**Kick-off: watertight connector for 110 V site power**

Tool-hire firms and contractors join power leads in rain, mud and dust. They need a watertight pin and sleeve cable connector, the female supply-side end, two poles and earth. It is sold without cable and wired by an electrician. We plan 50,000 a year at a middle price.

**Mates with**
- IEC 60309-2 plug, 16 A, 100 to 130 V: shroud bore 44.3 to 45.5 mm, insert about 36 mm, depth at least 37 mm. The keyway at 6 o'clock takes a ridge 6 wide and 3.5 high. Pins of 5, 5 and 7 mm stand on a 17.5 mm circle, earth at 4 o'clock.
- The plug's locking ring: two ramps 61.4 mm across, locking faces 4 mm behind the rim.
- Cord of 8.5 to 16.5 mm with 1.5 to 4 mm² conductors, or a 3/4 inch NPT fitting on metal conduit bonded at its supply end.

**Targets**
- 20 A at 125 V, under 2 A/mm² in the contacts.
- Earth makes at least 3 mm before the live poles. The 230 V plug, earth at 6 o'clock, must not enter.
- Creepage of 5 mm or more. Plastics holding live parts must be self-extinguishing.
- IP67 with the lid shut or a plug locked in.
- The lid opens 110 degrees or more, shuts itself in any position and lasts 20,000 openings. Any twist to lock it stays under 3 N m.
- Takes a 150 N push from the plug.
- Holds the cord against 100 N after tightening at 4 N m, and cannot work loose without a tool.
- At most 175 mm long, 90 mm across with the lid shut, and 320 g.

**Our shop**
We are plastics moulders with a small metal shop. The lathe has no driven tools, and we cut no taper threads.

## Design

**What the plug fixes, and what it leaves open**

The plug sets the mouth, the contact positions and the two ramps. I am free in how the insert is held, how the lid seals, and how one entry serves both thin cord and conduit. Three loads size the parts: 150 N on the insert, the gasket's force on the ramps, and 4 N m on the gland.

| Choice | Taken | Alternative | Why it loses |
|---|---|---|---|
| Housing | Two halves, split at the insert's flange, two screws | One piece | The 38.7 mm flange cannot pass a 32.8 mm tail bore, so the insert would load from the front and need fixings in the plug's mouth |
| Lid | Hinged flap that stays still, with a turning ring round it | Gasket fixed to the turning part | The rim would scuff the gasket over 45 degrees at 23.9 mm radius, 19 mm at each locking |
| Cord grip | Four nested bushings | One bushing for 8.5 to 16.5 mm | It must close 4 mm a side. Twelve finger gaps of 2 mm shut after 24/(2π) = 3.8 mm |
| Conduit thread | Metal adapter | Thread in the plastic nut | A taper fitting wedges a straight plastic thread outward |

**Getting current through a floating sleeve**

Each pole is one brass sleeve with pin tines in front and a pillar terminal behind. Its collar floats between carrier and cover, so it follows the plug's pin. Four tines grip the pin, closed by a strip spring. The least live section is under the spring's groove: π(3.45² − 2.6²) − 4 × 0.8 × 0.85 = 13.4 mm², or 1.5 A/mm² at 20 A.

The earth sleeve starts 12 mm behind the rim and the live ones 20 mm, so earth leads by 8 mm with pins of equal length. The holes lie at 12, 4 and 8 o'clock. A plug with its earth at 6 o'clock presents every pin 60 degrees away from a hole.

**Trapping the insert**

The carrier's flange sits in the front housing on a key. Pull goes to the recess step. Push goes through the cover to six stays in the rear housing, each touching over about 1.05 × 1.2 mm: 150/7.6 = 20 MPa. The two M3 screws then carry 75 N each into brass inserts.

**A lid that seals without scuffing**

The ring's lugs use the same ramps as the plug, so the lid needs no second lock. A 45 degree turn pulls the disc onto a narrow track on the flap, which squeezes the 5 mm gasket by 0.8 mm. A channel behind the rim lets the rubber bend, and I estimate 60 to 95 N. With a friction of 0.35 and a ramp slope of 0.095, the torque is at most 95 × (0.445 × 29.5 + 0.35 × 24.5) = 2.1 N m.

The torsion spring has 0.8 mm wire, a 7.4 mm mean diameter and 15 turns, about 11 N mm per radian. With 170 degrees of preload it gives 33 N mm shut and 59 N mm open at 135 degrees. The lid, about 45 g at 42 mm, needs 19 N mm.

**One entry for cord and conduit**

The fitter leaves out the bushings that the cable does not pass. The bores are 18.5, 14.5, 11.5 and 9 mm. The nut drives a cone ring 5 mm over the collet, closing its fingers 2.9 mm a side, while the widest step needs 2.0. Collet and cone ring are keyed in a hexagon, so the cord is not twisted. A screw in the nut stands in one of twelve notches in the tail, and only a screwdriver frees it.

At 4 N m and a friction as low as 0.2, the push is up to about 4,000/(0.2 × (19 + 14)) = 606 N. It returns to the nut through two adapter screws, 303 N each over 9 mm of PA6: 303/(π × 2.9 × 9) = 3.7 MPa.

The adapter carries a straight 3/4-14 NPSC thread, since we cut no taper. For cord, a plastic liner fills it.

The gland alone may hold only 78 N, so a saddle grips the sheath in a jaw behind the liner's head. It closes to 5.8 mm, and on a 16.5 mm cord its two 19 mm screws still bite 19 − 4 − 10.7 = 4.3 mm. With 100 N from each screw and a friction of 0.3 on both sides, it holds 2 × 0.3 × 200 = 120 N. The saddle then bends at 100 × 13/(11.5 × 4²/6) = 42 MPa. The cord is held in the gland, so the liner unscrews only if the cord twists or slips in the saddle. An 8.5 mm cord slips at 120 × 4.25 = 510 N mm, about 0.5 N m, which a hand can exceed.

**Pieces and how we make them**

| Pieces | Material | Process | What it asks of the shape |
|---|---|---|---|
| Front housing | PA6 V0 | Injection moulding, two slides | Draft, hollow hinge block |
| Rear housing, gland nut, liner | PA6 V0 | Injection moulding, threads in the tool | Pitch of 1.5 mm or more, cored corners, slides for the screw holes across nut and liner |
| Hinge arm, locking ring, lid disc | PA6 V0 | Injection moulding, then staking and ultrasonic welding | One resin, a shear joint with a flash trap |
| Carrier, terminal cover, cord saddle | PA6-GF30 V0 | Injection moulding | Even walls, tapered core pins |
| Collet; cone ring | PA6; acetal | Injection moulding | Thin fingers; draft |
| Sleeves | Brass C360, nickel plated | Turning; slitting, cross drilling and tapping in later set-ups | Stock drills |
| Sleeve springs; lid spring | Stainless 301 | Rolled strip; coiled wire | Formed beyond the fitted shape |
| Hinge pin | Stainless 304 | Cold heading, flared at fitting | Hollow tip |
| Gasket; bushings | EPDM 40 Shore A; CR 45 Shore A | Compression moulding | Flash kept off the sealing faces |
| Conduit adapter | Aluminium A380 | Die casting; groove and thread turned | Draft, cored holes |

Bought: M3 × 10 screws and M3 inserts, M3.5 terminal screws, tapping screws for adapter, saddle and nut lock, and two NBR O-rings, 40 × 1.5 and 29 × 2.

**Order of assembly**

1. Set the inserts in the front housing. Stake the gasket on the arm, fit the wound spring, place the arm, push the pin through and flare it.
2. Pass the ring over the flap's notches, turn it, and weld on the disc with the lid open.
3. Spring the sleeves, load them into the carrier, snap on the cover and start the terminal screws.
4. Seat the insert on its key, fit the O-ring and screw on the rear housing.
5. Fit bushings, collet and cone ring, then the nut with its adapter, seal, liner and saddle, and last the locking screw.

To wire it, the electrician takes off the nut to sort the bushings, then removes the two housing screws and draws the rear housing back from the terminals. The saddle stays slack until the nut is tight and locked, so that the cord is not twisted, and is tightened last.

**Check against the brief**

| Target | Verdict |
|---|---|
| Plug fit | Not assured for the bore: 44.3 to 45.2 mm lies within 44.3 to 45.5, but its floor has only 0.03 mm to spare for moulding tolerance. It must be centred in its limits, and tolerance and swelling worked out. Met for the rest: depth 41.5 mm against 37, keyway at least 6.6 mm wide and 3.6 mm deep for a ridge of 6 × 3.5 |
| 230 V plug refused | Met: every pin is 60 degrees off |
| Earth first by 3 mm | Met: 8 mm |
| Under 2 A/mm² | Met: 1.5 |
| Creepage 5 mm | To be tested; estimate 6.3 mm |
| Self-extinguishing plastics at live parts | Met: V0 grade |
| IP67 | To be tested; squeeze is 16% at the gasket, 23% at the housing O-ring, 22 to 25% at the adapter |
| Lid opens 110 degrees | Met: 135 |
| Shuts itself | Met on paper, with the ring left at its open stop: 33 against 19 N mm; hinge friction to be tested |
| 20,000 openings | To be tested; wire stress is about 1,270 MPa open |
| Twist under 3 N m | To be tested; estimate up to 2.1 |
| 150 N push | Met: 20 MPa on the stays, where moist PA6 yields at about 40 |
| Cord and conductor range | Met: gland 7.5 to 18.5 mm, saddle 5.8 to 16.5 mm, for cords of 8.5 to 16.5; 3.6 mm wire bore, for 4 mm² strands of about 3 mm |
| 100 N cord pull | To be tested; estimate 120 N by the saddle alone, and 110 N by the gland, less with more friction in the nut |
| No loosening without a tool | Met by the gland nut: screw in notch. Not assured for the liner that carries the saddle, as a hand may unscrew it |
| 3/4 inch NPT fitting | Accepted by the straight thread; its seal is to be tested |
| 175 mm, 90 mm, 320 g | Met: 166 mm, 81 mm, 288 g |
| Middle price | Not costed; tools, pieces and bought parts are to be priced at 50,000 a year |

**Trade-offs, and what stays open**

- The gland's grip depends on dry rubber. If the bushings slide under the fingers, it may fall to about 78 N, below target, so they must not be greased. The saddle makes up for this only if the fitter tightens it. Before release, it must be tested to hold 100 N on the thinnest and thickest cords. Friction alone keeps its liner screwed in, so the liner still needs a lock that only a tool frees.
- The adapter has no link to the earth sleeve. Metal conduit bonds it, while liner and cone ring keep a cord off it. The bond's resistance must be measured through a sealed thread.
- PA6 swells in damp air, which may lower the adapter seal's squeeze to 16 to 19%. The IP67 test must include swollen housings.
- The O-ring groove leaves walls of only 0.75 and 1 mm in the front housing. A moulding trial must show that they fill.
- The lid spring has a thin fatigue margin, about 1.1 at 100,000 strokes by estimate. Unless samples outlast 20,000 openings, it needs more turns and a wider pocket.
- The locked lid is held on flat lands by friction alone. If shaking can turn it, the lands need a detent.

design.py (build123d, millimetres) builds the pieces and their assembly, and ends with product, the parts list, where each made piece names the folder of its shop programs. Its other words: bodies: what moves as one, the first standing still; joins: how the copies of a body hold; joints: a tree, each at 0 in the pose drawn; after: joints that move first; holds_by: the pair that keeps a setting, or hand, or load; flexible: thin and springy; stops: copies that meet at the end of a range; followers: pushed along until they touch; springs: their two ends; order: each copy with the way it comes from, and how far; show: about six seconds of the product at work; stands: false if it is held, hung or bolted down; set: formed after fitting; comes_out: pulls right out; pushed: stays until it is moved on; bends: pressed aside as the other moves; in_place: wound, tied or threaded where it sits; yearly: how many are made in a year; spec: the ratings, loads, sizes and flows of such a product; turn: leaves its place by turning; tools: tool points with their payload. Part 1 of 2:

FILE: design.py
"""Watertight pin and sleeve cable connector, IEC 60309-2, 16/20 A, 2P+E, 100-130 V."""
from math import cos, hypot, radians, sin, tan

from build123d import *


# Round pieces are built along z with y up. Stations count from the joint of the housings toward the lid.
WALL, DRAFT, PLAY = 2.5, 0.6, 0.25
SLOPE = tan(radians(DRAFT))

# Socket face to IEC 60309-2, 16 A 2P+E, earth at 4 o'clock for 100-130 V
BORE_R, INSERT_R, PITCH_R = 22.6, 18.1, 8.75
KEYWAY_W, KEYWAY_R, KEYWAY_WALL = 7.5, 26.2, 1.6
LINE_PIN, EARTH_PIN, PIN_ROOM, GUIDE_OVER = 5, 7, 39.5, 1
EARTH_AT, LINES_AT, GAPS_AT = -30, (90, 210), 30
POLES = [(EARTH_AT, EARTH_PIN), *((a, LINE_PIN) for a in LINES_AT)]
SETBACK = {LINE_PIN: 20, EARTH_PIN: 12}  # from the rim to each sleeve: earth makes first

# Front housing
BARREL_R, NECK_R, NECK_L, MOUTH = 26, 23.3, 5, 49
RECESS_R, RECESS_L, FLOOR = 19.5, 4.5, 7.5  # seat of the insert
KEY_W, KEY_R = 3, 18.4  # sets the insert's clock position
ORING_BORE, ORING_CORD, ORING_ROOM = 40, 1.5, 1.15  # stretched on its groove's inner wall
GROOVE_R, GROOVE_W, REGISTER_L, REGISTER_PLAY = 20.3, 2, 1.5, 0.1  # the rear housing's register enters the groove
EAR_AT, EAR_R, EAR_FLANK, FRONT_EAR_L, REAR_EAR_L = 26.3, 4.1, 30, 10.5, 19
SCREW_M, SCREW_L, CLEAR_D, HEAD_ROOM_D, EAR_GRIP = 3, 10, 3.4, 5.9, 4.5
BRASS_D, BRASS_L, BRASS_HOLE_L = 4, 6, 7  # heat-set inserts in the front ears

# Bayonet
TWIST, LUG_W, LUG_T, LUG_R, LUG_LEAD = 45, 8, 3, 28.2, 1.2
GUSSET_R, GUSSET_T, GUSSET_L = 31.5, 1.8, 9
RAMP_R, RAMP_T, RAMP_START, RAMP_LAND, RAMP_RISE = 30.7, 3, 17, 38, 1

# Hinge
PIN_Z, PIN_Y, PIN_D, PIN_HEAD_D, PIN_HEAD_H = 28, 36.2, 4, 6.8, 1.5
BLOCK_W, CHEEK_GAP, CHEEK_R, CHEEK_FOOT, ROOF_EDGE = 25, 19, 5.8, 35, 22.1
ROOF_SLOPE, NOSE_SLOPE, NOSE_Z, NOSE_UNDER = 15, -40, 37, 32
SPOT_D, SPOT_DEPTH = 7.8, 0.4
PIN_GRIP = BLOCK_W - 2 * SPOT_DEPTH
FLARE_D, FLARE_T, HOLLOW_D, HOLLOW_L, PIN_LEAD, EYE_LEAD = 5.8, 0.5, 3, 1.5, 0.25, 0.4
ARM_W, KNUCKLE_R, OPENING, HINGE_FLOAT = CHEEK_GAP - 2 * PLAY, 5.5, 135, 0.7
ARM_UNDER, ARM_TOP, POCKET_W, POCKET_FLOOR, POCKET_ROOF = 28.2, 33.2, 14, PIN_Y - 4.55, PIN_Y + 4.25
WIRE, COIL_R, COIL_PITCH, COILS, PRELOAD = 0.8, 3.7, 0.85, 15, 170
FOOT_ANGLE, FOOT_L, LEG_ANGLE, LEG_L = 40, 12.6, -4, 6.5  # the spring's legs on barrel and arm
WRAP = 360 * COILS + LEG_ANGLE - FOOT_ANGLE

# Lid
RING_Z, RING_L, RING_R, RING_BORE_R, BAND_R, BAND_L = 42, 15.5, 37.8, 35.1, 39.3, 3.3
RIBS, RIB_R, RIB_H, CAP_TURN = 12, 2.5, 1.3, -4
DISC_EDGE, DOME_R, DOME_EDGE, DOME_H = 1, 25.5, 1.8, 4
LABEL_W, LABEL_H, FRAME_W, FRAME_H = 25, 19, 1, 0.5
FACE = RING_Z + RING_L + DISC_EDGE
DISC_T, SKIRT_T, WELD_R, WELD_BITE, WELD_L = 2, 1.2, 36, 0.3, 2.1  # ultrasonic shear joint of disc and ring
WELD_PILOT, FLASH_TRAP, FLASH_H, TAB_W, TAB_R = 0.5, 0.8, 0.55, 1.6, 37.2  # the tab clocks the disc
GASKET_R, GASKET_BORE_R, GASKET_T, SQUEEZE, GASKET_SHORE = 27.8, 19, 5, 0.8, 40
CHANNEL_R, CHANNEL_W, CHANNEL_DEPTH = 21.2, 5, 2  # hollow behind the rim, the gasket shuts with 60 to 95 N
FLAP_R, FLAP_RIM, FLAP_Z, TRACK_R, TRACK_H = 34.9, 0.9, MOUTH - SQUEEZE + GASKET_T, 24.5, 0.5  # the disc bears only on the track
FLAP_T, SPRUE_D = FACE - DISC_T - TRACK_H - FLAP_Z, 3  # the sprue's stub stands under the dome
LEDGES_AT, LEDGE_R, LEDGE_W, FIT_TURN = (112, 215, 315), 32.5, 1.8, 60  # they meet the flap's notches only at FIT_TURN
PEG_W, PEG_R, PEG_AT, PEG_ARC = 2.5, 30.5, -55, 8  # keeps the cap within its twist
LIP_R, LIP_BEAD, SEAL_R, SEAL_LAND = 19.5, 0.7, 23.4, 1

# Contacts
TINE_WALL, GRIP_UNDER, DRILL_UNDER, RELIEF_OVER, LAND_L = 1.25, 0.2, 0.4, 0.2, 2.5
SLIT_W, SLIT_L = 0.8, {LINE_PIN: 17.5, EARTH_PIN: 20}
COLLAR_D, COLLAR_T, FLOAT = {LINE_PIN: 11, EARTH_PIN: 12}, 2, 0.1
TERMINAL_D, TERMINAL_L, WIRE_BORE, WIRE_DEPTH = 9, 17.5, 3.6, 14
TIP_OPEN, TAP_END = 1.6, -0.9  # of the screw and its thread, from the wire bore's axis
TERMINAL_M, TERMINAL_PITCH, TERMINAL_SCREW_L, TERMINAL_SCREWS = 3.5, 0.6, 6, (-6.5, -13.5)
TAP_DRILL, TIP_SHUT = TERMINAL_M - TERMINAL_PITCH, TERMINAL_D / 2 - TERMINAL_SCREW_L
CLIP_T, CLIP_W, CLIP_BACK, CLIP_WRAP, CLIP_END = 0.3, 4, 1.5, 300, 0.4
SLEEVE_Z = WALL + FLOAT

# Insert
FLANGE_R, INSERT_L, INSERT_WALL, TUBE_WALL = RECESS_R - 0.15, MOUTH - 1 - WALL, 1.6, 1.3
GUIDE_DRAFT = 2  # stiffens the tips of the core pins and evens the wall of the tubes
WEB_T, FLUTE_W, FLUTE_R = 1, 5, 15.6
HOOK_W, HOOK_T, HOOK_ROOT, HOOK_CATCH, BARB, WINDOW_W = 4.2, 1, 7, -WALL - PLAY, 0.6, 4.5
BARRIER_T, BARRIER_L, BARRIER_R, CHUTE_W, TONGUE_T, TONGUE_L = 1.5, 17, 18, 6.5, 1.2, 6

# Rear housing and gland
TUBE_L, TUBE_END_R, TUBE_BORE_R = 65, 21.2, GROOVE_R + REGISTER_PLAY
TAIL_M, TAIL_PITCH, TAIL_BORE_R = 39, 1.5, 16.4
NOTCHES, NICK_W, NICK_DEPTH, NICK_END = 12, 0.8, 0.4, -62  # the locking notches run out in nicks ahead of the nut
NOTCH_W, NOTCH_R = 2.4, 18
SEAT_Z, SEAT_R, SEAT_CORNER, SEAT_WALL, SEAT_FOOT = -40.5, 14.8, 6.5, 1.4, -61  # a hexagon that keys collet and cone ring
STAYS, STAY_R, STAY_T = 6, 18.3, 1.2
CABLE_BORES = 18.5, 14.5, 11.5, 9  # each bushing closes to the next one's bore, the last to 7.5
BUSH_R, BUSH_L, BUSH_FLANGE_R, BUSH_FLANGE, BUSH_SHORE = 12, 24, 13.5, 5, 45
INNER_FLANGE_R, INNER_FLANGE, INNERS = 11, 1, len(CABLE_BORES) - 1
COLLET_Z = SEAT_Z - 0.8 * BUSH_FLANGE  # a shoulder stops the collet when the flange is squeezed by a fifth
COLLET_R, COLLET_L, FINGERS, FINGER_GAP = SEAT_R - 0.15, 20.5, 12, 2
FINGER_L, FINGER_ROOT, FINGER_T, FINGER_NOSE = 18, 2, 1.6, 0.4
NUT_Z, NUT_L, NUT_FLATS, NUT_CORNER, NUT_TURN, NUT_TRAVEL = -64.5, 11, 53.6, 4, -13, 5
SKIRT_R, NUT_SCREWS_AT, PILOT_D = 21.6, 24.7, 2.2
NUT_COLLAR_R, NUT_COLLAR_L = 21.4, 3  # carries the thread on and centres the adapter
ADAPTER_SCREW_D, ADAPTER_SCREW_L, ADAPTER_SCREW_PITCH = 2.9, 16, 1.1
LOCK_D, LOCK_L, LOCK_PITCH, LOCK_BACK, LOCK_PILOT_D, LOCK_SEAT_D = 2.2, 9.5, 0.8, 5.2, 1.75, 4.6
LOCK_SEAT_R = NOTCH_R + LOCK_L - 0.4  # the tip bottoms in its notch before the head seats
NUT_BACK = NUT_Z - NUT_L
NUT_THREAD_L = -TUBE_L - NUT_TRAVEL - NUT_BACK
ADAPTER_T = 7
HUB_R, HUB_L, SPIGOT_L, MOAT_DEPTH, ADAPTER_CORE_D = 16.4, 6, 5, NUT_TRAVEL + 0.3, 3.6
HUB_RING_BORE, HUB_RING_CORD, HUB_GROOVE_R, HUB_GROOVE_W, HUB_GROOVE_Z = 29, 2, 14.95, 2.6, 2.5
NPT_D, NPT_PITCH, NPT_DRILL = 26.4, 1.814, 23.9  # 3/4-14 NPSC, the straight thread of ASME B1.20.1 that seals on NPT fittings
ENTRY_L = HUB_L + ADAPTER_T + SPIGOT_L
CONE_Z = NUT_BACK + SPIGOT_L
CONE_L, CONE_KEY_L, CONE_ANGLE, CONE_LEAD, THROAT_R = 8.5, 4, 25, 1, 10.6  # a lead of 45 degrees takes up the slack
LINER_BORE_R, LINER_THREAD_L, LINER_FLATS, LINER_HEAD = 10, 14, 30, 3
SADDLE_L, SADDLE_T, SADDLE_DROP, SADDLE_SCREWS_AT, SADDLE_SCREW_L = 12, 4, 4.5, 13, 19  # grips the sheath of cords from 8.5 to 16.5 mm
POST_W, POST_H = 6, 15.5  # of the liner's jaw, for the saddle's screws


def turned(points, mode=Mode.ADD, arc=360, start=0):
    """Revolves an outline of (radius, z) about z."""
    with BuildSketch(Plane.XZ.rotated((0, 0, start))) as outline:
        Polygon(*points, align=None)
    revolve(outline.sketch, Axis.Z, arc, mode=mode)


def cored(d, z0, z1, at=((0, 0),), draft=DRAFT):
    """Holes of diameter d at z0 that widen by the draft toward z1."""
    with BuildSketch(Plane.XY.offset(z1)) as mouths:
        with Locations(*at):
            Circle(d / 2 + abs(z1 - z0) * tan(radians(draft)))
    extrude(mouths.sketch, z0 - z1, taper=draft, mode=Mode.SUBTRACT)


def polar(r, angle):
    return r * cos(radians(angle)), r * sin(radians(angle))


def pair(r):
    return (r, 0), (-r, 0)


def on_slope(r, slope, z):
    """The point (z, y) on a slope that passes over the hinge pin at the distance r."""
    return z, PIN_Y + r / cos(radians(slope)) + (z - PIN_Z) * tan(radians(slope))


def insert_wall(z):
    return INSERT_R - z * SLOPE, z


def sleeve_r(pin):
    return pin / 2 + TINE_WALL


def sleeve_l(pin):
    return MOUTH - SETBACK[pin] - SLEEVE_Z


def ear_outline():
    tip = EAR_AT + EAR_R / sin(radians(EAR_FLANK))
    side = tip * tan(radians(EAR_FLANK))
    with BuildSketch() as ears:
        Polygon((tip, 0), (0, side), (-tip, 0), (0, -side), align=None)
        fillet(ears.vertices(), EAR_R)
    return ears.sketch


def ribbed_outline(r):
    with BuildSketch() as grip:
        Circle(r)
        with PolarLocations(r + RIB_H - RIB_R, RIBS):
            Circle(RIB_R)
        fillet([v for v in grip.vertices() if hypot(v.X, v.Y) < r + 0.1], 2)
    return grip.sketch


def peg_outline(start, arc, width):
    with BuildSketch() as outline:
        with BuildLine(mode=Mode.PRIVATE) as track:
            CenterArc((0, 0), PEG_R, start, arc)
        SlotArc(track.wire(), width)
    return outline.sketch


def knuckle_eye():
    """Oblong, so that the freed lid lies flat on its gasket and its lugs find the ramps."""
    with BuildSketch(Plane.ZY) as eye:
        with Locations((PIN_Z - HINGE_FLOAT / 2, PIN_Y)):
            SlotCenterToCenter(HINGE_FLOAT, PIN_D + PLAY)
    return eye.sketch


def octagon(flats, corner):
    with BuildSketch() as outline:
        RegularPolygon(flats / 2, 8, major_radius=False)
        fillet(outline.vertices(), corner)
    return outline.sketch


def seat_outline(r):
    """The gland's rounded hexagon, r from the axis to its flats."""
    with BuildSketch() as outline:
        RegularPolygon(r, 6, major_radius=False)
        fillet(outline.vertices(), SEAT_CORNER + r - SEAT_R)
    return outline.sketch


def lock_notches():
    """Grooves through the tail's thread, which take the locking screw's tip at any setting of the nut."""
    end = NUT_Z - LOCK_BACK + NUT_TRAVEL
    with BuildPart() as notch:
        for r, width, z in (NOTCH_R, NOTCH_W, end), (TUBE_END_R - NICK_DEPTH, NICK_W, NICK_END - NICK_W / 2):
            with BuildSketch(Plane.YZ.offset(r)):
                SlotCenterPoint((0, NUT_BACK), (0, z), width)
            extrude(amount=SKIRT_R - r)
    with BuildPart() as notches:
        with PolarLocations(0, NOTCHES, 90 + NUT_TURN):
            add(notch.part)
    return notches.part


def block_hollow():
    """The room under the hinge block's roof and between its cheeks."""
    with BuildPart() as room:
        with BuildSketch(Plane.ZY):
            Polygon((FLOOR, 0), (MOUTH, 0), (MOUTH, 2 * PIN_Y), (ROOF_EDGE, 2 * PIN_Y), on_slope(CHEEK_R, ROOF_SLOPE, ROOF_EDGE),
                    *(on_slope(CHEEK_R - WALL, ROOF_SLOPE, z) for z in (ROOF_EDGE - 1.5, FLOOR)), align=None)
        extrude(amount=BLOCK_W, both=True)
        with BuildSketch(Plane.XY.offset(MOUTH)):
            Rectangle(CHEEK_GAP + 2 * (MOUTH - ROOF_EDGE) * SLOPE, 3 * PIN_Y)
        extrude(amount=-MOUTH, taper=DRAFT, mode=Mode.INTERSECT)
    return room.part


def make_front_housing():
    rim_r = BARREL_R - (MOUTH - NECK_L) * SLOPE
    ramp_z = RING_Z + LUG_T
    with BuildPart() as block:
        with BuildSketch(Plane.ZY) as cheek:
            bend = (ROOF_SLOPE - NOSE_SLOPE) / 2
            peak = PIN_Z + polar(CHEEK_R / cos(radians(bend)), 90 + ROOF_SLOPE - bend)[0]
            Polygon((NECK_L, INSERT_R), (CHEEK_FOOT, INSERT_R), (CHEEK_FOOT, NOSE_UNDER), (NOSE_Z - 0.5, NOSE_UNDER + 0.3),
                    on_slope(CHEEK_R, NOSE_SLOPE, NOSE_Z), on_slope(CHEEK_R, ROOF_SLOPE, peak),
                    on_slope(CHEEK_R, ROOF_SLOPE, NECK_L), align=None)
            fillet(cheek.vertices().sort_by(Axis.Y)[-1], CHEEK_R)
            fillet(cheek.vertices().group_by(Axis.X)[0].sort_by(Axis.Y)[-1], 3)
            fillet(cheek.vertices().sort_by(Axis.X)[-1], 1.5)
        extrude(amount=BLOCK_W / 2, both=True)
        fillet([e for e in block.edges() if abs(e.center().X) > 1 and e.center().Y > NOSE_UNDER + 1], 0.6)
        add(block_hollow(), mode=Mode.SUBTRACT)
        with Locations(*(Plane((s * BLOCK_W / 2, PIN_Y, PIN_Z), z_dir=(s, 0, 0)) for s in (1, -1))):
            CounterBoreHole(PIN_D / 2 + 0.05, SPOT_D / 2, SPOT_DEPTH)
    with BuildPart() as ramp:  # lead-in, flat land and end stop
        for back, end in (ramp_z, RAMP_START), (RING_Z, TWIST):
            turned([(NECK_R, back), (RAMP_R, back), (RAMP_R, ramp_z + RAMP_T - 0.3), (NECK_R, ramp_z + RAMP_T)], arc=90 - end, start=-90)
        split(bisect_by=Plane.YZ.offset(BLOCK_W / 2))
        with BuildSketch(Plane.XY.offset(RING_Z)):
            Rectangle(3 * RAMP_R, LUG_W, -TWIST)
        extrude(amount=LUG_T, mode=Mode.SUBTRACT)
        with BuildSketch(Plane.ZY):
            start, land = polar(NECK_R, -RAMP_START)[1], polar(LUG_R, -RAMP_LAND)[1]
            Polygon((ramp_z, land), (ramp_z + RAMP_RISE, start), (ramp_z, start), align=None)
        extrude(amount=RAMP_R, both=True, mode=Mode.SUBTRACT)
    with BuildPart() as part:
        extrude(ear_outline(), FRONT_EAR_L)
        fillet(part.edges().group_by(Axis.Z)[-1], EAR_R - 0.5)
        turned([(0, 0), (NECK_R, 0), (NECK_R + 0.1, NECK_L), (BARREL_R - 0.4, NECK_L), (BARREL_R, NECK_L + 0.4),
                (rim_r, MOUTH - 1), (SEAL_R + SEAL_LAND, MOUTH), (0, MOUTH)])
        add(block.part)
        with PolarLocations(0, 2):
            add(ramp.part)
        with BuildSketch(Plane.XY.offset(NECK_L)):  # the barrel swells only over the keyway, for an even wall
            grow = KEYWAY_WALL + BARREL_R - rim_r
            RectangleRounded(KEYWAY_W + 2 * grow, KEYWAY_R + grow, 1.5 + grow, align=(Align.CENTER, Align.MAX))
        extrude(amount=MOUTH - NECK_L, taper=DRAFT)
        turned([(0, 0), (RECESS_R + 0.05, 0), (RECESS_R, RECESS_L), (INSERT_R + 0.2, RECESS_L), (INSERT_R + PLAY, FLOOR),
                (BORE_R - (MOUTH - FLOOR) * SLOPE, FLOOR), (BORE_R, MOUTH - 1), (SEAL_R, MOUTH), (0, MOUTH)], Mode.SUBTRACT)
        with BuildSketch(Plane.XY.offset(MOUTH)):
            RectangleRounded(KEYWAY_W, KEYWAY_R, 1.5, align=(Align.CENTER, Align.MAX))
        extrude(amount=FLOOR - MOUTH, taper=DRAFT, mode=Mode.SUBTRACT)
        with BuildSketch(Plane.XY.offset(RECESS_L)):
            with Locations((0, KEY_R)):
                Rectangle(KEY_W, 1.5, align=(Align.CENTER, Align.MIN))
        extrude(amount=-RECESS_L, taper=DRAFT)
        outer, depth = GROOVE_R + GROOVE_W, REGISTER_L + ORING_ROOM
        turned([(GROOVE_R, 0), (outer, 0), (outer, depth), (GROOVE_R, depth)], Mode.SUBTRACT)
        with Locations(*pair(EAR_AT)):
            Hole(BRASS_D / 2, BRASS_HOLE_L)
    return part.part


def make_rear_housing():
    register_r, cup_l = GROOVE_R + GROOVE_W - REGISTER_PLAY, SEAT_Z + WALL - SEAT_FOOT
    with BuildPart() as part:
        extrude(ear_outline(), -REAR_EAR_L, taper=DRAFT)
        turned([(0, REGISTER_L), (register_r - 0.25, REGISTER_L), (register_r, REGISTER_L - 0.5), (register_r, 0), (NECK_R, 0),
                (TUBE_END_R, -TUBE_L), (TAIL_M / 2, -TUBE_L), (TAIL_M / 2, NUT_BACK + 0.8), (TAIL_M / 2 - 0.8, NUT_BACK),
                (TAIL_BORE_R + 0.55, NUT_BACK), (TAIL_BORE_R + 0.1, NUT_BACK + 1), (TAIL_BORE_R, -TUBE_L),
                (BUSH_FLANGE_R + 0.5, -TUBE_L), (BUSH_FLANGE_R + PLAY, SEAT_Z), (0, SEAT_Z)])
        with BuildSketch(Plane.XY.offset(-TUBE_L)):
            add(seat_outline(SEAT_R + (TUBE_L + COLLET_Z) * SLOPE))
        extrude(amount=TUBE_L + COLLET_Z, taper=DRAFT, mode=Mode.SUBTRACT)
        with BuildPart(mode=Mode.SUBTRACT):  # wiring room, less the gland's cup and the stays that bear on the insert
            turned([(0, REGISTER_L), (TUBE_BORE_R, REGISTER_L), (TUBE_BORE_R, 0), (TUBE_END_R - WALL + 0.25, SEAT_FOOT), (0, SEAT_FOOT)])
            with BuildSketch(Plane.XY.offset(SEAT_FOOT)):
                add(seat_outline(SEAT_R + SEAT_WALL + cup_l * SLOPE))
            extrude(amount=cup_l, taper=DRAFT, mode=Mode.SUBTRACT)
            for r, length in (SEAT_R, cup_l), (STAY_R + SEAT_FOOT * SLOPE, -SEAT_FOOT):
                with BuildSketch(Plane.XY.offset(SEAT_FOOT)):
                    with PolarLocations(r, STAYS):
                        Rectangle(6, STAY_T - 2 * SEAT_FOOT * SLOPE, align=(Align.MIN, Align.CENTER))
                extrude(amount=length, taper=DRAFT, mode=Mode.SUBTRACT)
        add(lock_notches(), mode=Mode.SUBTRACT)
        cored(CABLE_BORES[0] + 1, SEAT_Z, SEAT_Z + WALL)
        cored(CLEAR_D, -EAR_GRIP, 0, pair(EAR_AT))
        cored(HEAD_ROOM_D, -EAR_GRIP, -REAR_EAR_L, pair(EAR_AT))
    return part.part


def key_notch(depth):
    with Locations((0, KEY_R - PLAY, 0)):
        Box(KEY_W + PLAY, 3, depth, align=(Align.CENTER, Align.MIN, Align.MIN), mode=Mode.SUBTRACT)


def make_contact_carrier():
    flange_t, tube_end, deep = RECESS_L - WALL - PLAY, COLLAR_T + 2 * FLOAT, INSERT_L - WALL
    with BuildPart() as hook:
        inner, tip = INSERT_R - HOOK_T, HOOK_CATCH - 2
        turned([(inner - 0.15, HOOK_ROOT), (inner, tip), (INSERT_R - 0.2, tip), (INSERT_R + BARB, HOOK_CATCH - 0.4),
                (INSERT_R + BARB, HOOK_CATCH), insert_wall(HOOK_CATCH), insert_wall(HOOK_ROOT)])
        with BuildSketch(Plane.XY.offset(HOOK_ROOT)):
            Rectangle(2 * INSERT_R, HOOK_W, align=(Align.MIN, Align.CENTER))
        extrude(amount=tip - HOOK_ROOT, taper=2 * DRAFT, mode=Mode.INTERSECT)
    with BuildPart() as part:
        turned([(0, 0), (FLANGE_R, 0), (FLANGE_R, flange_t), insert_wall(flange_t), insert_wall(INSERT_L), (0, INSERT_L)])
        chamfer(part.edges().sort_by(Axis.Z)[-1], 1)
        with BuildPart(mode=Mode.SUBTRACT):  # cored out round one tube for each pole; thin webs tie the live ones to the wall
            with BuildSketch():
                Circle(INSERT_R - INSERT_WALL)
            extrude(amount=deep, taper=DRAFT)
            for angle, pin in POLES:
                with BuildSketch(Plane.XY.offset(deep).rotated((0, 0, angle))):
                    with Locations((PITCH_R, 0)):
                        Circle(sleeve_r(pin) + TUBE_WALL + 2 * deep * SLOPE)
                        web = FLUTE_W + 2 * INSERT_WALL if pin == EARTH_PIN else WEB_T
                        Rectangle(PITCH_R, web + 2 * deep * SLOPE, align=(Align.MIN, Align.CENTER))
                extrude(amount=tube_end - deep, taper=DRAFT, mode=Mode.SUBTRACT)
        with BuildSketch(Plane.XY.offset(INSERT_L).rotated((0, 0, EARTH_AT))):  # a flute keeps the wall even where the earth tube joins it
            with Locations((FLUTE_R, 0)):
                RectangleRounded(FLUTE_W, FLUTE_W + 2 * deep * SLOPE, 1, align=(Align.MIN, Align.CENTER))
        extrude(amount=HOOK_ROOT - INSERT_L, taper=DRAFT, mode=Mode.SUBTRACT)
        for angle, pin in POLES:  # a narrow bore leads each pin to its floating sleeve
            pocket = sleeve_l(pin) + 1
            cored(2 * (sleeve_r(pin) + PLAY + FLOAT), pocket, 0, [polar(PITCH_R, angle)])
            cored(pin + GUIDE_OVER, deep, pocket, [polar(PITCH_R, angle)], GUIDE_DRAFT)
            with Locations((*polar(PITCH_R, angle), INSERT_L)):
                CounterSinkHole((pin + GUIDE_OVER) / 2, pin / 2 + 1.2, WALL, 90)
        with BuildSketch():
            with PolarLocations(INSERT_R, len(POLES), GAPS_AT):
                Rectangle(5, WINDOW_W + 2)
        extrude(amount=HOOK_ROOT, taper=2 * DRAFT, mode=Mode.SUBTRACT)
        with PolarLocations(0, len(POLES), GAPS_AT):
            add(hook.part)
        key_notch(flange_t)
    return part.part


def make_terminal_cover():
    hole_r, lean = TERMINAL_D / 2 + 0.15, BARRIER_L * SLOPE
    with BuildPart() as part:
        with BuildSketch():  # a barrier round each terminal, with a chute that keys it by its screws' heads
            with PolarLocations(PITCH_R, len(POLES), EARTH_AT):
                Circle(hole_r + BARRIER_T + lean)
                Rectangle(BARRIER_R - PITCH_R, CHUTE_W + 2 * (BARRIER_T + lean), align=(Align.MIN, Align.CENTER))
        extrude(amount=-BARRIER_L, taper=DRAFT)
        with BuildSketch(Plane.XY.offset(-BARRIER_L)):
            with PolarLocations(PITCH_R, len(POLES), EARTH_AT):
                Circle(hole_r + lean)
                Rectangle(BARRIER_R, CHUTE_W + 2 * lean, align=(Align.MIN, Align.CENTER))
        extrude(amount=BARRIER_L, taper=DRAFT, mode=Mode.SUBTRACT)
        with BuildSketch():
            Circle(FLANGE_R)
            with PolarLocations(PITCH_R, len(POLES), EARTH_AT):
                Circle(hole_r, mode=Mode.SUBTRACT)
            with PolarLocations(INSERT_R + 0.05, len(POLES), GAPS_AT):
                Rectangle(HOOK_T + 2 * BARB, WINDOW_W, align=(Align.MAX, Align.CENTER), mode=Mode.SUBTRACT)
        extrude(amount=WALL)
        with BuildSketch(Plane.XY.offset(WALL)):  # tongues lengthen the creepage between the collars
            with PolarLocations(0, len(POLES), GAPS_AT):
                Rectangle(INSERT_R - 3, TONGUE_T, align=(Align.MIN, Align.CENTER))
        extrude(amount=TONGUE_L, taper=DRAFT)
        key_notch(WALL)
    return part.part


def sleeve(pin):
    """A slit contact tube with a collar on z = 0 and a pillar terminal behind it."""
    r, top, collar_r, terminal_r = sleeve_r(pin), sleeve_l(pin), COLLAR_D[pin] / 2, TERMINAL_D / 2
    grip_r, relief_r, bottom = (pin - GRIP_UNDER) / 2, (pin + RELIEF_OVER) / 2, MOUTH - PIN_ROOM - SLEEVE_Z
    drill_r, wire_r, wire_end, tip = (pin - DRILL_UNDER) / 2, WIRE_BORE / 2, WIRE_DEPTH - TERMINAL_L, tan(radians(20))
    with BuildPart() as part:
        turned([(0, wire_end + wire_r * tip), (wire_r, wire_end), (wire_r, 0.4 - TERMINAL_L), (wire_r + 0.4, -TERMINAL_L),
                (terminal_r - 0.4, -TERMINAL_L), (terminal_r, 0.4 - TERMINAL_L), (terminal_r, 0), (collar_r, 0), (collar_r, COLLAR_T),
                (r, COLLAR_T), (r, top - 0.4), (r - 0.4, top), (grip_r + 0.5, top), (grip_r, top - 0.5), (grip_r, top - LAND_L),
                (relief_r, top - LAND_L - 1), (relief_r, bottom), (drill_r, bottom), (drill_r, bottom - 0.5), (0, bottom - 0.5 - drill_r * tip)])
        front, back = top - CLIP_BACK + FLOAT, top - CLIP_BACK - CLIP_W - FLOAT
        turned([(r - CLIP_T, back), (r, back), (r, front), (r - CLIP_T, front)], Mode.SUBTRACT)
        with BuildSketch(Plane.XY.offset(top)):
            for angle in (0, 90):
                Rectangle(3 * r, SLIT_W, angle)
        extrude(amount=-SLIT_L[pin], mode=Mode.SUBTRACT)
        for d, floor in (TAP_DRILL, -wire_r), (TERMINAL_M, TAP_END):  # a flat anvil lies under each screw
            with BuildSketch(Plane.YZ.offset(floor)):
                with Locations(*((0, z) for z in TERMINAL_SCREWS)):
                    Circle(d / 2)
            extrude(amount=TERMINAL_D, mode=Mode.SUBTRACT)
    return part.part


def make_line_sleeve():
    return sleeve(LINE_PIN)


def make_earth_sleeve():
    return sleeve(EARTH_PIN)


def sleeve_spring(pin):
    r = sleeve_r(pin)
    with BuildPart() as part:
        turned([(r - CLIP_T, -CLIP_W), (r, -CLIP_W), (r, 0), (r - CLIP_T, 0)], arc=CLIP_WRAP)
        extrude(part.faces().sort_by(SortBy.AREA)[:2], CLIP_END)
    return part.part


def make_line_spring():
    return sleeve_spring(LINE_PIN)


def make_earth_spring():
    return sleeve_spring(EARTH_PIN)


def make_hinge_arm(staked=True):
    """The flap with its arm and knuckle. The lip is heat staked over the gasket."""
    lip, front = FLAP_Z - GASKET_T, FLAP_Z + FLAP_T
    end = lip - (0.9 if staked else 1.3)
    bead = [(LIP_R + LIP_BEAD, lip - 0.4), (LIP_R + LIP_BEAD, lip), (LIP_R, lip)] if staked else []
    with BuildPart() as part:
        turned([(0, FLAP_Z), (LIP_R - 1.4, FLAP_Z), (LIP_R - 1.2, end), (LIP_R - 0.1, end), *bead,
                (LIP_R, FLAP_Z), (FLAP_R, FLAP_Z), (FLAP_R, FLAP_Z + FLAP_RIM), (FLAP_R - 1.2, front), (TRACK_R + 1, front),
                (TRACK_R + 0.5, front + TRACK_H), (TRACK_R - 0.5, front + TRACK_H), (TRACK_R - 1, front),
                (SPRUE_D / 2, front), (SPRUE_D / 2, front + TRACK_H), (0, front + TRACK_H)])
        split(bisect_by=Plane.XZ.offset(-ARM_TOP))
        with BuildSketch(Plane.XY.offset(FLAP_Z)):  # notches for the ring's lugs and ledges, slot for the disc's peg
            with PolarLocations(LUG_R - PLAY, 2, FIT_TURN - TWIST):
                Rectangle(10, LUG_W + 2 * PLAY, align=(Align.MIN, Align.CENTER))
            with Locations(*(Rot(0, 0, angle + FIT_TURN) * Pos(LEDGE_R - PLAY, 0) for angle in LEDGES_AT)):
                Rectangle(5, LEDGE_W + 1, align=(Align.MIN, Align.CENTER))
            add(peg_outline(PEG_AT - 1.5, PEG_ARC + TWIST + 1.1, PEG_W + 2 * PLAY))
        extrude(amount=FLAP_T, mode=Mode.SUBTRACT)
        with BuildSketch(Plane.ZY):
            with BuildLine():
                under = (PIN_Z, PIN_Y - KNUCKLE_R)
                crown = on_slope(KNUCKLE_R, NOSE_SLOPE, PIN_Z + polar(KNUCKLE_R, 90 + NOSE_SLOPE)[0])
                Polyline(under, (CHEEK_FOOT, ARM_UNDER + 0.2), (FLAP_Z, ARM_UNDER), (FLAP_Z, ARM_TOP), (NOSE_Z + 0.5, ARM_TOP + 0.2),
                         on_slope(KNUCKLE_R, NOSE_SLOPE, NOSE_Z + 0.5), crown)
                ThreePointArc(crown, (PIN_Z - KNUCKLE_R, PIN_Y), under)
            make_face()
        extrude(amount=ARM_W / 2, both=True)
        extrude(knuckle_eye(), ARM_W, both=True, mode=Mode.SUBTRACT)
        chamfer([e for e in part.edges(Select.LAST) if abs(e.center().X) > 1], EYE_LEAD)
        with BuildPart(mode=Mode.SUBTRACT):  # the spring's pocket, open to the rear
            back = PIN_Z - CHEEK_R
            with BuildSketch(Plane.ZY):
                Polygon((back, ARM_UNDER), (PIN_Z + 1.5, ARM_UNDER), (PIN_Z + 1.5, POCKET_FLOOR - 0.1), (PIN_Z + LEG_L + 0.5, POCKET_FLOOR),
                        (PIN_Z + LEG_L + 0.5, POCKET_FLOOR + 1), on_slope(KNUCKLE_R - 1.2, NOSE_SLOPE, PIN_Z + COIL_R),
                        (PIN_Z + 1.5, POCKET_ROOF), (PIN_Z - 2, POCKET_ROOF + 0.1),
                        (PIN_Z - 2, PIN_Y + CHEEK_R), (back, PIN_Y + CHEEK_R), align=None)
            extrude(amount=ARM_W, both=True)
            with BuildSketch(Plane.XY.offset(back)):
                Rectangle(POCKET_W, 3 * PIN_Y)
            extrude(amount=NOSE_Z - back, taper=DRAFT, mode=Mode.INTERSECT)
    return part.part


def make_lid_gasket():
    with BuildPart() as part:
        with BuildSketch():
            Circle(GASKET_R)
            Circle(GASKET_BORE_R, mode=Mode.SUBTRACT)
        extrude(amount=GASKET_T)
        with BuildSketch(Plane.XY.offset(GASKET_T)):
            Circle(CHANNEL_R + CHANNEL_W)
            Circle(CHANNEL_R, mode=Mode.SUBTRACT)
        extrude(amount=-CHANNEL_DEPTH, mode=Mode.SUBTRACT)
        fillet(part.edges().filter_by(GeomType.CIRCLE).group_by(Axis.Z)[1], 0.5)
    return part.part


def make_locking_ring(welded=True):
    """The disc's skirt enters a pilot, then melts the step under it into a flash trap. It is welded with the lid open and the flap slack."""
    with BuildPart() as lug:  # bayonet lug with a lead-in and two gussets
        with BuildSketch(Plane.YZ.offset(LUG_R)):
            Polygon((-LUG_W / 2, 0), (LUG_W / 2, 0), (LUG_W / 2, LUG_T), (0, LUG_T), (-LUG_W / 2, LUG_T - LUG_LEAD), align=None)
        extrude(amount=RING_BORE_R + 1 - LUG_R)
        with BuildSketch():
            with Locations(*((GUSSET_R, side * (LUG_W - GUSSET_T) / 2) for side in (1, -1))):
                Rectangle(RING_BORE_R + 1 - GUSSET_R, GUSSET_T, align=(Align.MIN, Align.CENTER))
        extrude(amount=GUSSET_L, taper=DRAFT)
    with BuildPart() as part:
        with BuildSketch():
            Circle(BAND_R)
        extrude(amount=BAND_L, taper=DRAFT)
        fillet(part.edges().sort_by(Axis.Z)[-1], 0.9)
        extrude(ribbed_outline(RING_R), RING_L, taper=DRAFT)
        cored(2 * RING_BORE_R, 0, RING_L)
        pilot_r, step, floor = WELD_R + WELD_BITE + 0.05, RING_L - WELD_PILOT, RING_L - WELD_L - FLASH_TRAP
        if welded:
            wall = [(WELD_R + WELD_BITE, step - 0.1), (WELD_R + WELD_BITE, floor + FLASH_H), (0, floor + FLASH_H)]
        else:
            wall = [(WELD_R, step - WELD_BITE), (WELD_R - 0.1, floor), (0, floor)]
        turned([(0, RING_L), (pilot_r + 0.1, RING_L), (pilot_r, step), *wall], Mode.SUBTRACT)
        with BuildSketch(Plane.XY.offset(RING_L)):
            Rectangle(TAB_R + 0.2, TAB_W + PLAY, align=(Align.MIN, Align.CENTER))
        extrude(amount=floor - RING_L, mode=Mode.SUBTRACT)
        with PolarLocations(0, 2, -TWIST - CAP_TURN):
            add(lug.part)
        with BuildSketch():  # ledges behind the flap's rim
            with Locations(*(Rot(0, 0, angle - CAP_TURN) * Pos(LEDGE_R, 0) for angle in LEDGES_AT)):
                Rectangle(RING_BORE_R + 1 - LEDGE_R, LEDGE_W, align=(Align.MIN, Align.CENTER))
        extrude(amount=FLAP_Z - PLAY - RING_Z, taper=DRAFT)
    return part.part


def dome(r, edge, crown, blend):
    """A low round boss on z = 0 with a spherical top."""
    with BuildPart() as part:
        with BuildSketch(Plane.XZ) as section:
            with BuildLine():
                Polyline((0, crown), (0, 0), (r, 0), (r - 0.2, edge))
                TangentArc((0, crown), (r - 0.2, edge), tangent=(1, 0))
            make_face()
            fillet(section.vertices().sort_by(Axis.X)[-2], blend)
        revolve(axis=Axis.Z)
    return part.part


def make_lid_disc():
    with BuildPart() as part:
        with BuildSketch(Plane.XY.offset(-DISC_EDGE)):
            add(ribbed_outline(RING_R - RING_L * SLOPE))
        extrude(amount=DISC_EDGE)
        fillet(part.edges().group_by(Axis.Z)[-1], 0.6)
        with BuildSketch(Plane.XY.offset(-DISC_EDGE)):  # skirt of the shear joint
            Circle(WELD_R + WELD_BITE)
            Rectangle(TAB_R, TAB_W, align=(Align.MIN, Align.CENTER))
        extrude(amount=-WELD_L)
        cored(2 * (WELD_R + WELD_BITE - SKIRT_T), -DISC_T, -DISC_EDGE - WELD_L)
        with BuildSketch(Plane.XY.offset(-DISC_T)):  # stop peg
            add(peg_outline(PEG_AT - CAP_TURN, PEG_ARC, PEG_W))
        extrude(amount=-FLAP_T)
        add(dome(DOME_R, DOME_EDGE, DOME_H, 1.5))
        with BuildPart():  # frame of the label field
            with BuildSketch():
                RectangleRounded(LABEL_W, LABEL_H, FRAME_W)
                RectangleRounded(LABEL_W - 2 * FRAME_W, LABEL_H - 2 * FRAME_W, 0.3, mode=Mode.SUBTRACT)
            extrude(amount=2 * DOME_H)
            add(dome(DOME_R, DOME_EDGE + FRAME_H, DOME_H + FRAME_H, 1.5), mode=Mode.INTERSECT)
        with Locations((0, 0, -DISC_T)):
            add(dome(DOME_R - DISC_T, DOME_EDGE + 0.3, DOME_H, 1), mode=Mode.SUBTRACT)
    return part.part


def hinge_pin(tail):
    """A round-headed pin with a hollow, tapered tip that stands out by tail."""
    with BuildPart() as part:
        with BuildSketch(Plane.XZ) as section:
            with BuildLine():
                end, floor = -PIN_GRIP - tail, HOLLOW_L - PIN_GRIP
                Polyline((0, PIN_HEAD_H), (0, floor), (HOLLOW_D / 2, floor), (HOLLOW_D / 2, end), (PIN_D / 2 - PIN_LEAD, end),
                         (PIN_D / 2, end + FLARE_T), (PIN_D / 2, 0), (PIN_HEAD_D / 2, 0), (PIN_HEAD_D / 2, PIN_HEAD_H - 0.5))
                TangentArc((0, PIN_HEAD_H), (PIN_HEAD_D / 2, PIN_HEAD_H - 0.5), tangent=(1, 0))
            make_face()
            fillet(section.vertices().group_by(Axis.X)[-1], 0.3)
        revolve(axis=Axis.Z)
    return part.part


def make_hinge_pin():
    with BuildPart() as part:
        add(hinge_pin(FLARE_T))
        with BuildSketch(Plane.XY.offset(-PIN_GRIP)):  # flared tip
            Circle(FLARE_D / 2)
            Circle(HOLLOW_D / 2, mode=Mode.SUBTRACT)
        extrude(amount=-FLARE_T)
    return part.part


def lid_spring_path():
    height = COIL_PITCH * WRAP / 360
    with BuildLine() as path:
        coil = Helix(COIL_PITCH, height, COIL_R, center=(0, 0, -height / 2))
        Line(coil @ 0 - (0, FOOT_L), coil @ 0)
        Line(coil @ 1, coil @ 1 + polar(LEG_L, 90 + WRAP))
    return path.wire().rotate(Axis.Z, FOOT_ANGLE - 90)


def make_lid_spring():
    path = lid_spring_path()
    with BuildPart() as part:
        with BuildSketch(Plane(path @ 0, z_dir=path % 0)):
            Circle(WIRE / 2)
        sweep(path=path, is_frenet=True)
    return part.part


def make_cable_bushing():
    bore_r, recess = CABLE_BORES[0] / 2, -INNERS * INNER_FLANGE
    with BuildPart() as part:
        turned([(bore_r, recess), (INNER_FLANGE_R + PLAY, recess), (INNER_FLANGE_R + PLAY, 0), (BUSH_FLANGE_R, 0),
                (BUSH_FLANGE_R, -BUSH_FLANGE), (BUSH_R, -BUSH_FLANGE), (BUSH_R, 0.4 - BUSH_L), (BUSH_R - 0.4, -BUSH_L), (bore_r, -BUSH_L)])
    return part.part


def inner_bushing(n):
    """The nth of the nest, trapped by its flange. Those that the cable does not pass are left out."""
    r, bore_r, top = CABLE_BORES[n - 1] / 2, CABLE_BORES[n] / 2, (n - INNERS) * INNER_FLANGE
    with BuildPart() as part:
        turned([(bore_r, top), (INNER_FLANGE_R, top), (INNER_FLANGE_R, top - INNER_FLANGE), (r, top - INNER_FLANGE), (r, -BUSH_L), (bore_r, -BUSH_L)])
    return part.part


def make_inner_bushing():
    return inner_bushing(1)


def make_second_inner_bushing():
    return inner_bushing(2)


def make_third_inner_bushing():
    return inner_bushing(3)


def make_collet():
    tip_r, foot = BUSH_R + FINGER_T, FINGER_L - COLLET_L
    with BuildPart() as part:
        extrude(seat_outline(COLLET_R), foot)
        turned([(0, foot), (BUSH_R + FINGER_L * SLOPE + FINGER_ROOT, foot), (tip_r, FINGER_NOSE - COLLET_L), (tip_r - 0.6, -COLLET_L), (0, -COLLET_L)])
        cored(2 * BUSH_R, -COLLET_L, 0)
        with BuildSketch(Plane.XY.offset(-COLLET_L)):
            with PolarLocations(BUSH_R, FINGERS):
                Rectangle(5, FINGER_GAP)
        extrude(amount=FINGER_L, taper=DRAFT, mode=Mode.SUBTRACT)
    return part.part


def make_cone_ring():
    """Stands on its rear face, on which the adapter turns. It slides in the housing's hexagon and closes the collet."""
    knee_r, knee = BUSH_R + FINGER_T - CONE_LEAD, COLLET_Z - COLLET_L + FINGER_NOSE - CONE_Z - CONE_LEAD
    mouth_r, throat = BUSH_R + FINGER_T + PLAY, knee - (knee_r - THROAT_R) / tan(radians(CONE_ANGLE))
    with BuildPart() as part:
        with BuildSketch(Plane.XY.offset(CONE_L)):
            add(seat_outline(SEAT_R - 0.05))
        extrude(amount=-CONE_KEY_L, taper=DRAFT)
        with BuildSketch(Plane.XY.offset(CONE_L)):
            Circle(SEAT_R - 0.2)
        extrude(amount=-CONE_L, taper=DRAFT)
        turned([(0, 0), (THROAT_R, 0), (THROAT_R, throat), (knee_r, knee), (mouth_r, knee + mouth_r - knee_r), (mouth_r, CONE_L), (0, CONE_L)],
               Mode.SUBTRACT)
    return part.part


def make_gland_nut():
    """Stands on the face that the adapter lies on."""
    with BuildPart() as part:
        extrude(octagon(NUT_FLATS, NUT_CORNER), NUT_L, taper=DRAFT)
        fillet(part.edges().group_by(Axis.Z)[-1], 0.5)
        with BuildSketch():
            Circle(NUT_COLLAR_R)
        extrude(amount=-NUT_COLLAR_L, taper=4)
        Hole(TAIL_M / 2)
        cored(2 * SKIRT_R, NUT_THREAD_L, NUT_L)
        with BuildSketch():  # cored between the corners that take screws
            add(octagon(NUT_FLATS - 3.6, NUT_CORNER - 1.8))
            Circle(SKIRT_R + 1.2, mode=Mode.SUBTRACT)
            Rectangle(2 * NUT_FLATS, PILOT_D + 4.3, mode=Mode.SUBTRACT)
            Rectangle(LOCK_SEAT_D + 1, 2 * NUT_FLATS, align=(Align.CENTER, Align.MIN), mode=Mode.SUBTRACT)
            Rectangle(1.5, 2 * NUT_FLATS, mode=Mode.SUBTRACT)
        extrude(amount=NUT_L - 2, taper=DRAFT, mode=Mode.SUBTRACT)
        cored(PILOT_D, 0, NUT_L, pair(NUT_SCREWS_AT))
        with Locations(Plane((0, NUT_FLATS, NUT_L - LOCK_BACK), z_dir=(0, 1, 0))):
            CounterBoreHole(LOCK_PILOT_D / 2, LOCK_SEAT_D / 2, NUT_FLATS - LOCK_SEAT_R, NUT_FLATS)
    return part.part


def make_conduit_adapter(machined=True):
    """Hangs under the face that lies on the nut. Its spigot is sealed in the tail and pushes the cone ring.
    Liner and cone ring keep a cord off its metal; metal conduit bonds it through the thread."""
    end, cast_r = -ADAPTER_T - HUB_L, NPT_DRILL / 2 - 0.3
    with BuildPart() as part:
        extrude(octagon(NUT_FLATS, NUT_CORNER), -ADAPTER_T, taper=2)
        fillet(part.edges().group_by(Axis.Z)[0], 0.5)
        with BuildSketch():  # takes the nut's collar and the tail's end
            Circle(NUT_COLLAR_R + 0.15)
        extrude(amount=-MOAT_DEPTH, taper=4, mode=Mode.SUBTRACT)
        turned([(0, SPIGOT_L), (TAIL_BORE_R - 0.7, SPIGOT_L), (TAIL_BORE_R, -ADAPTER_T), (NUT_COLLAR_R, -ADAPTER_T),
                (HUB_R + 1, -ADAPTER_T - 1), (HUB_R + 0.2, -ADAPTER_T - 1.8), (HUB_R, end), (0, end)])
        fillet(part.edges().filter_by(GeomType.CIRCLE).filter_by_position(Axis.Z, -MOAT_DEPTH - 0.01, 0.01 - MOAT_DEPTH), 0.8)
        turned([(0, SPIGOT_L), (cast_r, SPIGOT_L), (cast_r - 0.5, -MOAT_DEPTH), (cast_r, end + 1.5), (cast_r + 1.5, end), (0, end)],
               Mode.SUBTRACT)
        with BuildSketch():  # cored corners
            with PolarLocations(NUT_SCREWS_AT, 8):
                Circle(ADAPTER_CORE_D / 2)
        extrude(amount=WALL - ADAPTER_T, taper=4.5, mode=Mode.SUBTRACT)
        with BuildSketch():
            with Locations(*pair(NUT_SCREWS_AT)):
                Circle(CLEAR_D / 2 + 0.25)
        extrude(amount=-ADAPTER_T, taper=2.5, mode=Mode.SUBTRACT)
        if machined:
            Hole(NPT_D / 2)
            back, front = HUB_GROOVE_Z - HUB_GROOVE_W / 2, HUB_GROOVE_Z + HUB_GROOVE_W / 2
            turned([(HUB_GROOVE_R, back), (TAIL_BORE_R, back), (TAIL_BORE_R, front), (HUB_GROOVE_R, front)], Mode.SUBTRACT)
    return part.part


def make_entry_liner():
    """Lines the adapter's thread and gives a cord a round mouth. It is unscrewed where a conduit fitting takes its place."""
    length, nose_r = ENTRY_L - 2 * PLAY, NPT_DRILL / 2 - PLAY
    with BuildPart() as part:
        extrude(octagon(LINER_FLATS, 1), -LINER_HEAD, taper=DRAFT)
        turned([(0, 0), (NPT_D / 2, 0), (NPT_D / 2, LINER_THREAD_L), (nose_r, LINER_THREAD_L + 1), (nose_r - 0.1, length), (0, length)])
        with BuildSketch(Plane.XY.offset(-LINER_HEAD)):  # jaw under the saddle, with a post for each screw
            Circle(LINER_FLATS / 2 - 0.5)
        extrude(amount=-SADDLE_L, taper=DRAFT)
        with BuildSketch(Plane.XY.offset(-LINER_HEAD)):
            with Locations(*pair(SADDLE_SCREWS_AT)):
                Rectangle(POST_W, 2 * POST_H)
        extrude(amount=-SADDLE_L, taper=DRAFT)
        cored(2 * LINER_BORE_R, length, -LINER_HEAD - SADDLE_L)
        fillet(part.faces().sort_by(Axis.Z)[0].inner_wires()[0].edges(), WALL)
        with Locations((0, 0, -LINER_HEAD)):  # the jaw is open above the axis
            Box(2 * LINER_FLATS, LINER_FLATS, SADDLE_L, align=(Align.CENTER, Align.MIN, Align.MAX), mode=Mode.SUBTRACT)
        with Locations(*(Plane((x, 0, -LINER_HEAD - SADDLE_L / 2), z_dir=(0, 1, 0)) for x, _ in pair(SADDLE_SCREWS_AT))):
            Hole(PILOT_D / 2)
    return part.part


def make_cord_saddle():
    """Stands on the jaw's posts when shut. Its middle hangs into the jaw, to reach the thinnest cord."""
    end = SADDLE_SCREWS_AT + POST_W / 2
    half = [(8, -SADDLE_DROP), (9, 0), (end, 0), (end, SADDLE_T), (8.5, SADDLE_T), (4, SADDLE_T - SADDLE_DROP)]
    with BuildPart() as part:
        with BuildSketch(Plane.XZ):
            Polygon(*half, *((-x, z) for x, z in reversed(half)), align=None)
        extrude(amount=SADDLE_L / 2 - PLAY, both=True)
        fillet(part.edges().group_by(Axis.Z)[0], 1)
        cored(CLEAR_D, 0, SADDLE_T, pair(SADDLE_SCREWS_AT))
    return part.part


def pan_screw(d, length, head_d, head_h):
    """Pan head with a cross recess, and a flat end."""
    r, head_r = d / 2, head_d / 2
    with BuildPart() as part:
        turned([(0, -length), (r - 0.35, -length), (r, 0.35 - length), (r, 0), (head_r, 0), (head_r, r), (0.6 * d, head_h), (0, head_h)])
        with BuildSketch(Plane.XY.offset(head_h)):
            for angle in (0, 90):
                Rectangle(d, d / 5, angle)
        extrude(amount=-r, mode=Mode.SUBTRACT)
    return part.part


def make_housing_screw():
    return pan_screw(SCREW_M, SCREW_L, 5.6, 2.4)


def make_adapter_screw():
    return pan_screw(ADAPTER_SCREW_D, ADAPTER_SCREW_L, 5.6, 2.4)


def make_saddle_screw():
    return pan_screw(ADAPTER_SCREW_D, SADDLE_SCREW_L, 5.6, 2.4)


def make_locking_screw():
    return pan_screw(LOCK_D, LOCK_L, 4, 1.8)


def make_threaded_insert():
    with BuildPart() as part:
        turned([(SCREW_M / 2, 0), (BRASS_D / 2, 0), (BRASS_D / 2, -BRASS_L), (SCREW_M / 2, -BRASS_L)])
    return part.part


def make_terminal_screw():
    """Slotted cheese head."""
    r = TERMINAL_M / 2
    with BuildPart() as part:
        turned([(0, -TERMINAL_SCREW_L), (r - 0.6, -TERMINAL_SCREW_L), (r, 0.6 - TERMINAL_SCREW_L), (r, 0), (3, 0), (3, 2.1), (2.7, 2.4), (0, 2.4)])
        with Locations((0, 0, 2.4)):
            Box(6, 1, 2, mode=Mode.SUBTRACT)
    return part.part


def o_ring(seat_r, cord):
    """As stretched on its seat."""
    with BuildPart() as part:
        Torus(seat_r + cord / 2, cord / 2)
    return part.part


def make_housing_seal():
    return o_ring(GROOVE_R, ORING_CORD)


def make_adapter_seal():
    return o_ring(HUB_GROOVE_R, HUB_RING_CORD)


def station(z, turn=0):
    """Lays a piece on the connector's axis, which runs along x."""
    return Plane.YZ.offset(z).location * Pos(0, BAND_R) * Rot(0, 0, turn)


def point(place):
    return list(place.position)


def way(place):
    return list(place.z_axis.direction)


def thread(d, pitch, z0, z1, male=True):
    return {"male": male, "d": d, "pitch": pitch, "from": [0, 0, z0], "to": [0, 0, z1]}

HINGE = Pos(PIN_Z, 0, BAND_R + PIN_Y) * Plane.XZ.location
NUT = station(NUT_BACK, NUT_TURN)
LOCK = NUT * Pos(0, NOTCH_R + LOCK_L, NUT_L - LOCK_BACK) * Rot(-90, 0, 0)
SADDLE = NUT * Pos(0, 0, -ADAPTER_T - HUB_L - LINER_HEAD - SADDLE_L / 2) * Rot(-90, 0, 0)
EARTH, *LINES = [station(SLEEVE_Z, angle) * Pos(PITCH_R, 0) for angle, _ in POLES]
CLAMPS = [pole * Pos(TIP_OPEN + TERMINAL_SCREW_L, 0, z) * Rot(0, 90, 0) for pole in (EARTH, *LINES) for z in TERMINAL_SCREWS]

if __name__ == "__main__":
    line_sleeve, line_spring, terminal_screw = make_line_sleeve(), make_line_spring(), make_terminal_screw()
    housing_screw, threaded_insert, adapter_screw = make_housing_screw(), make_threaded_insert(), make_adapter_screw()
    saddle_screw = make_saddle_screw()
    assembly = Compound(children=[
        station(0) * make_front_housing(),  # Front housing-1
        station(0) * make_rear_housing(),  # Rear housing-1
        station(REGISTER_L + ORING_ROOM / 2) * make_housing_seal(),  # Housing seal-1
        *[station(0) * Pos(at) * Rot(180, 0, 0) * threaded_insert for at in pair(EAR_AT)],  # Threaded insert
        *[station(-EAR_GRIP) * Pos(at) * Rot(180, 0, 0) * housing_screw for at in pair(EAR_AT)],  # Housing screw
        station(WALL) * make_contact_carrier(),  # Contact carrier-1
        station(0) * make_terminal_cover(),  # Terminal cover-1
        EARTH * make_earth_sleeve(),  # Earth sleeve-1
        *[pole * line_sleeve for pole in LINES],  # Line sleeve
        EARTH * Pos(0, 0, sleeve_l(EARTH_PIN) - CLIP_BACK) * make_earth_spring(),  # Earth spring-1
        *[pole * Pos(0, 0, sleeve_l(LINE_PIN) - CLIP_BACK) * line_spring for pole in LINES],  # Line spring
        *[place * terminal_screw for place in CLAMPS],  # Terminal screw
        station(0) * make_hinge_arm(),  # Hinge arm-1
        station(FLAP_Z - GASKET_T) * make_lid_gasket(),  # Lid gasket-1
        station(RING_Z, CAP_TURN) * make_locking_ring(),  # Locking ring-1
        station(FACE, CAP_TURN) * make_lid_disc(),  # Lid disc-1
        HINGE * Pos(0, 0, PIN_GRIP / 2) * make_hinge_pin(),  # Hinge pin-1
        HINGE * make_lid_spring(),  # Lid spring-1
        station(SEAT_Z) * make_cable_bushing(),  # Cable bushing-1
        station(SEAT_Z) * make_inner_bushing(),  # Inner bushing-1
        station(SEAT_Z) * make_second_inner_bushing(),  # Second inner bushing-1
        station(SEAT_Z) * make_third_inner_bushing(),  # Third inner bushing-1
        station(COLLET_Z) * make_collet(),  # Collet-1
        station(CONE_Z) * make_cone_ring(),  # Cone ring-1
        NUT * make_gland_nut(),  # Gland nut-1
        NUT * make_conduit_adapter(),  # Conduit adapter-1
        NUT * Pos(0, 0, HUB_GROOVE_Z) * make_adapter_seal(),  # Adapter seal-1
        NUT * Pos(0, 0, -ADAPTER_T - HUB_L) * make_entry_liner(),  # Entry liner-1
        *[NUT * Pos(*at, -ADAPTER_T) * Rot(180, 0, 0) * adapter_screw for at in pair(NUT_SCREWS_AT)],  # Adapter screw
        SADDLE * make_cord_saddle(),  # Cord saddle-1
        *[SADDLE * Pos(*at, SADDLE_T) * saddle_screw for at in pair(SADDLE_SCREWS_AT)],  # Saddle screw
        LOCK * make_locking_screw(),  # Locking screw-1
    ])

YELLOW, DARK = "#e2b224 plastic", "#404448 plastic"
FRONT, REAR = [1, 0, 0], [-1, 0, 0]
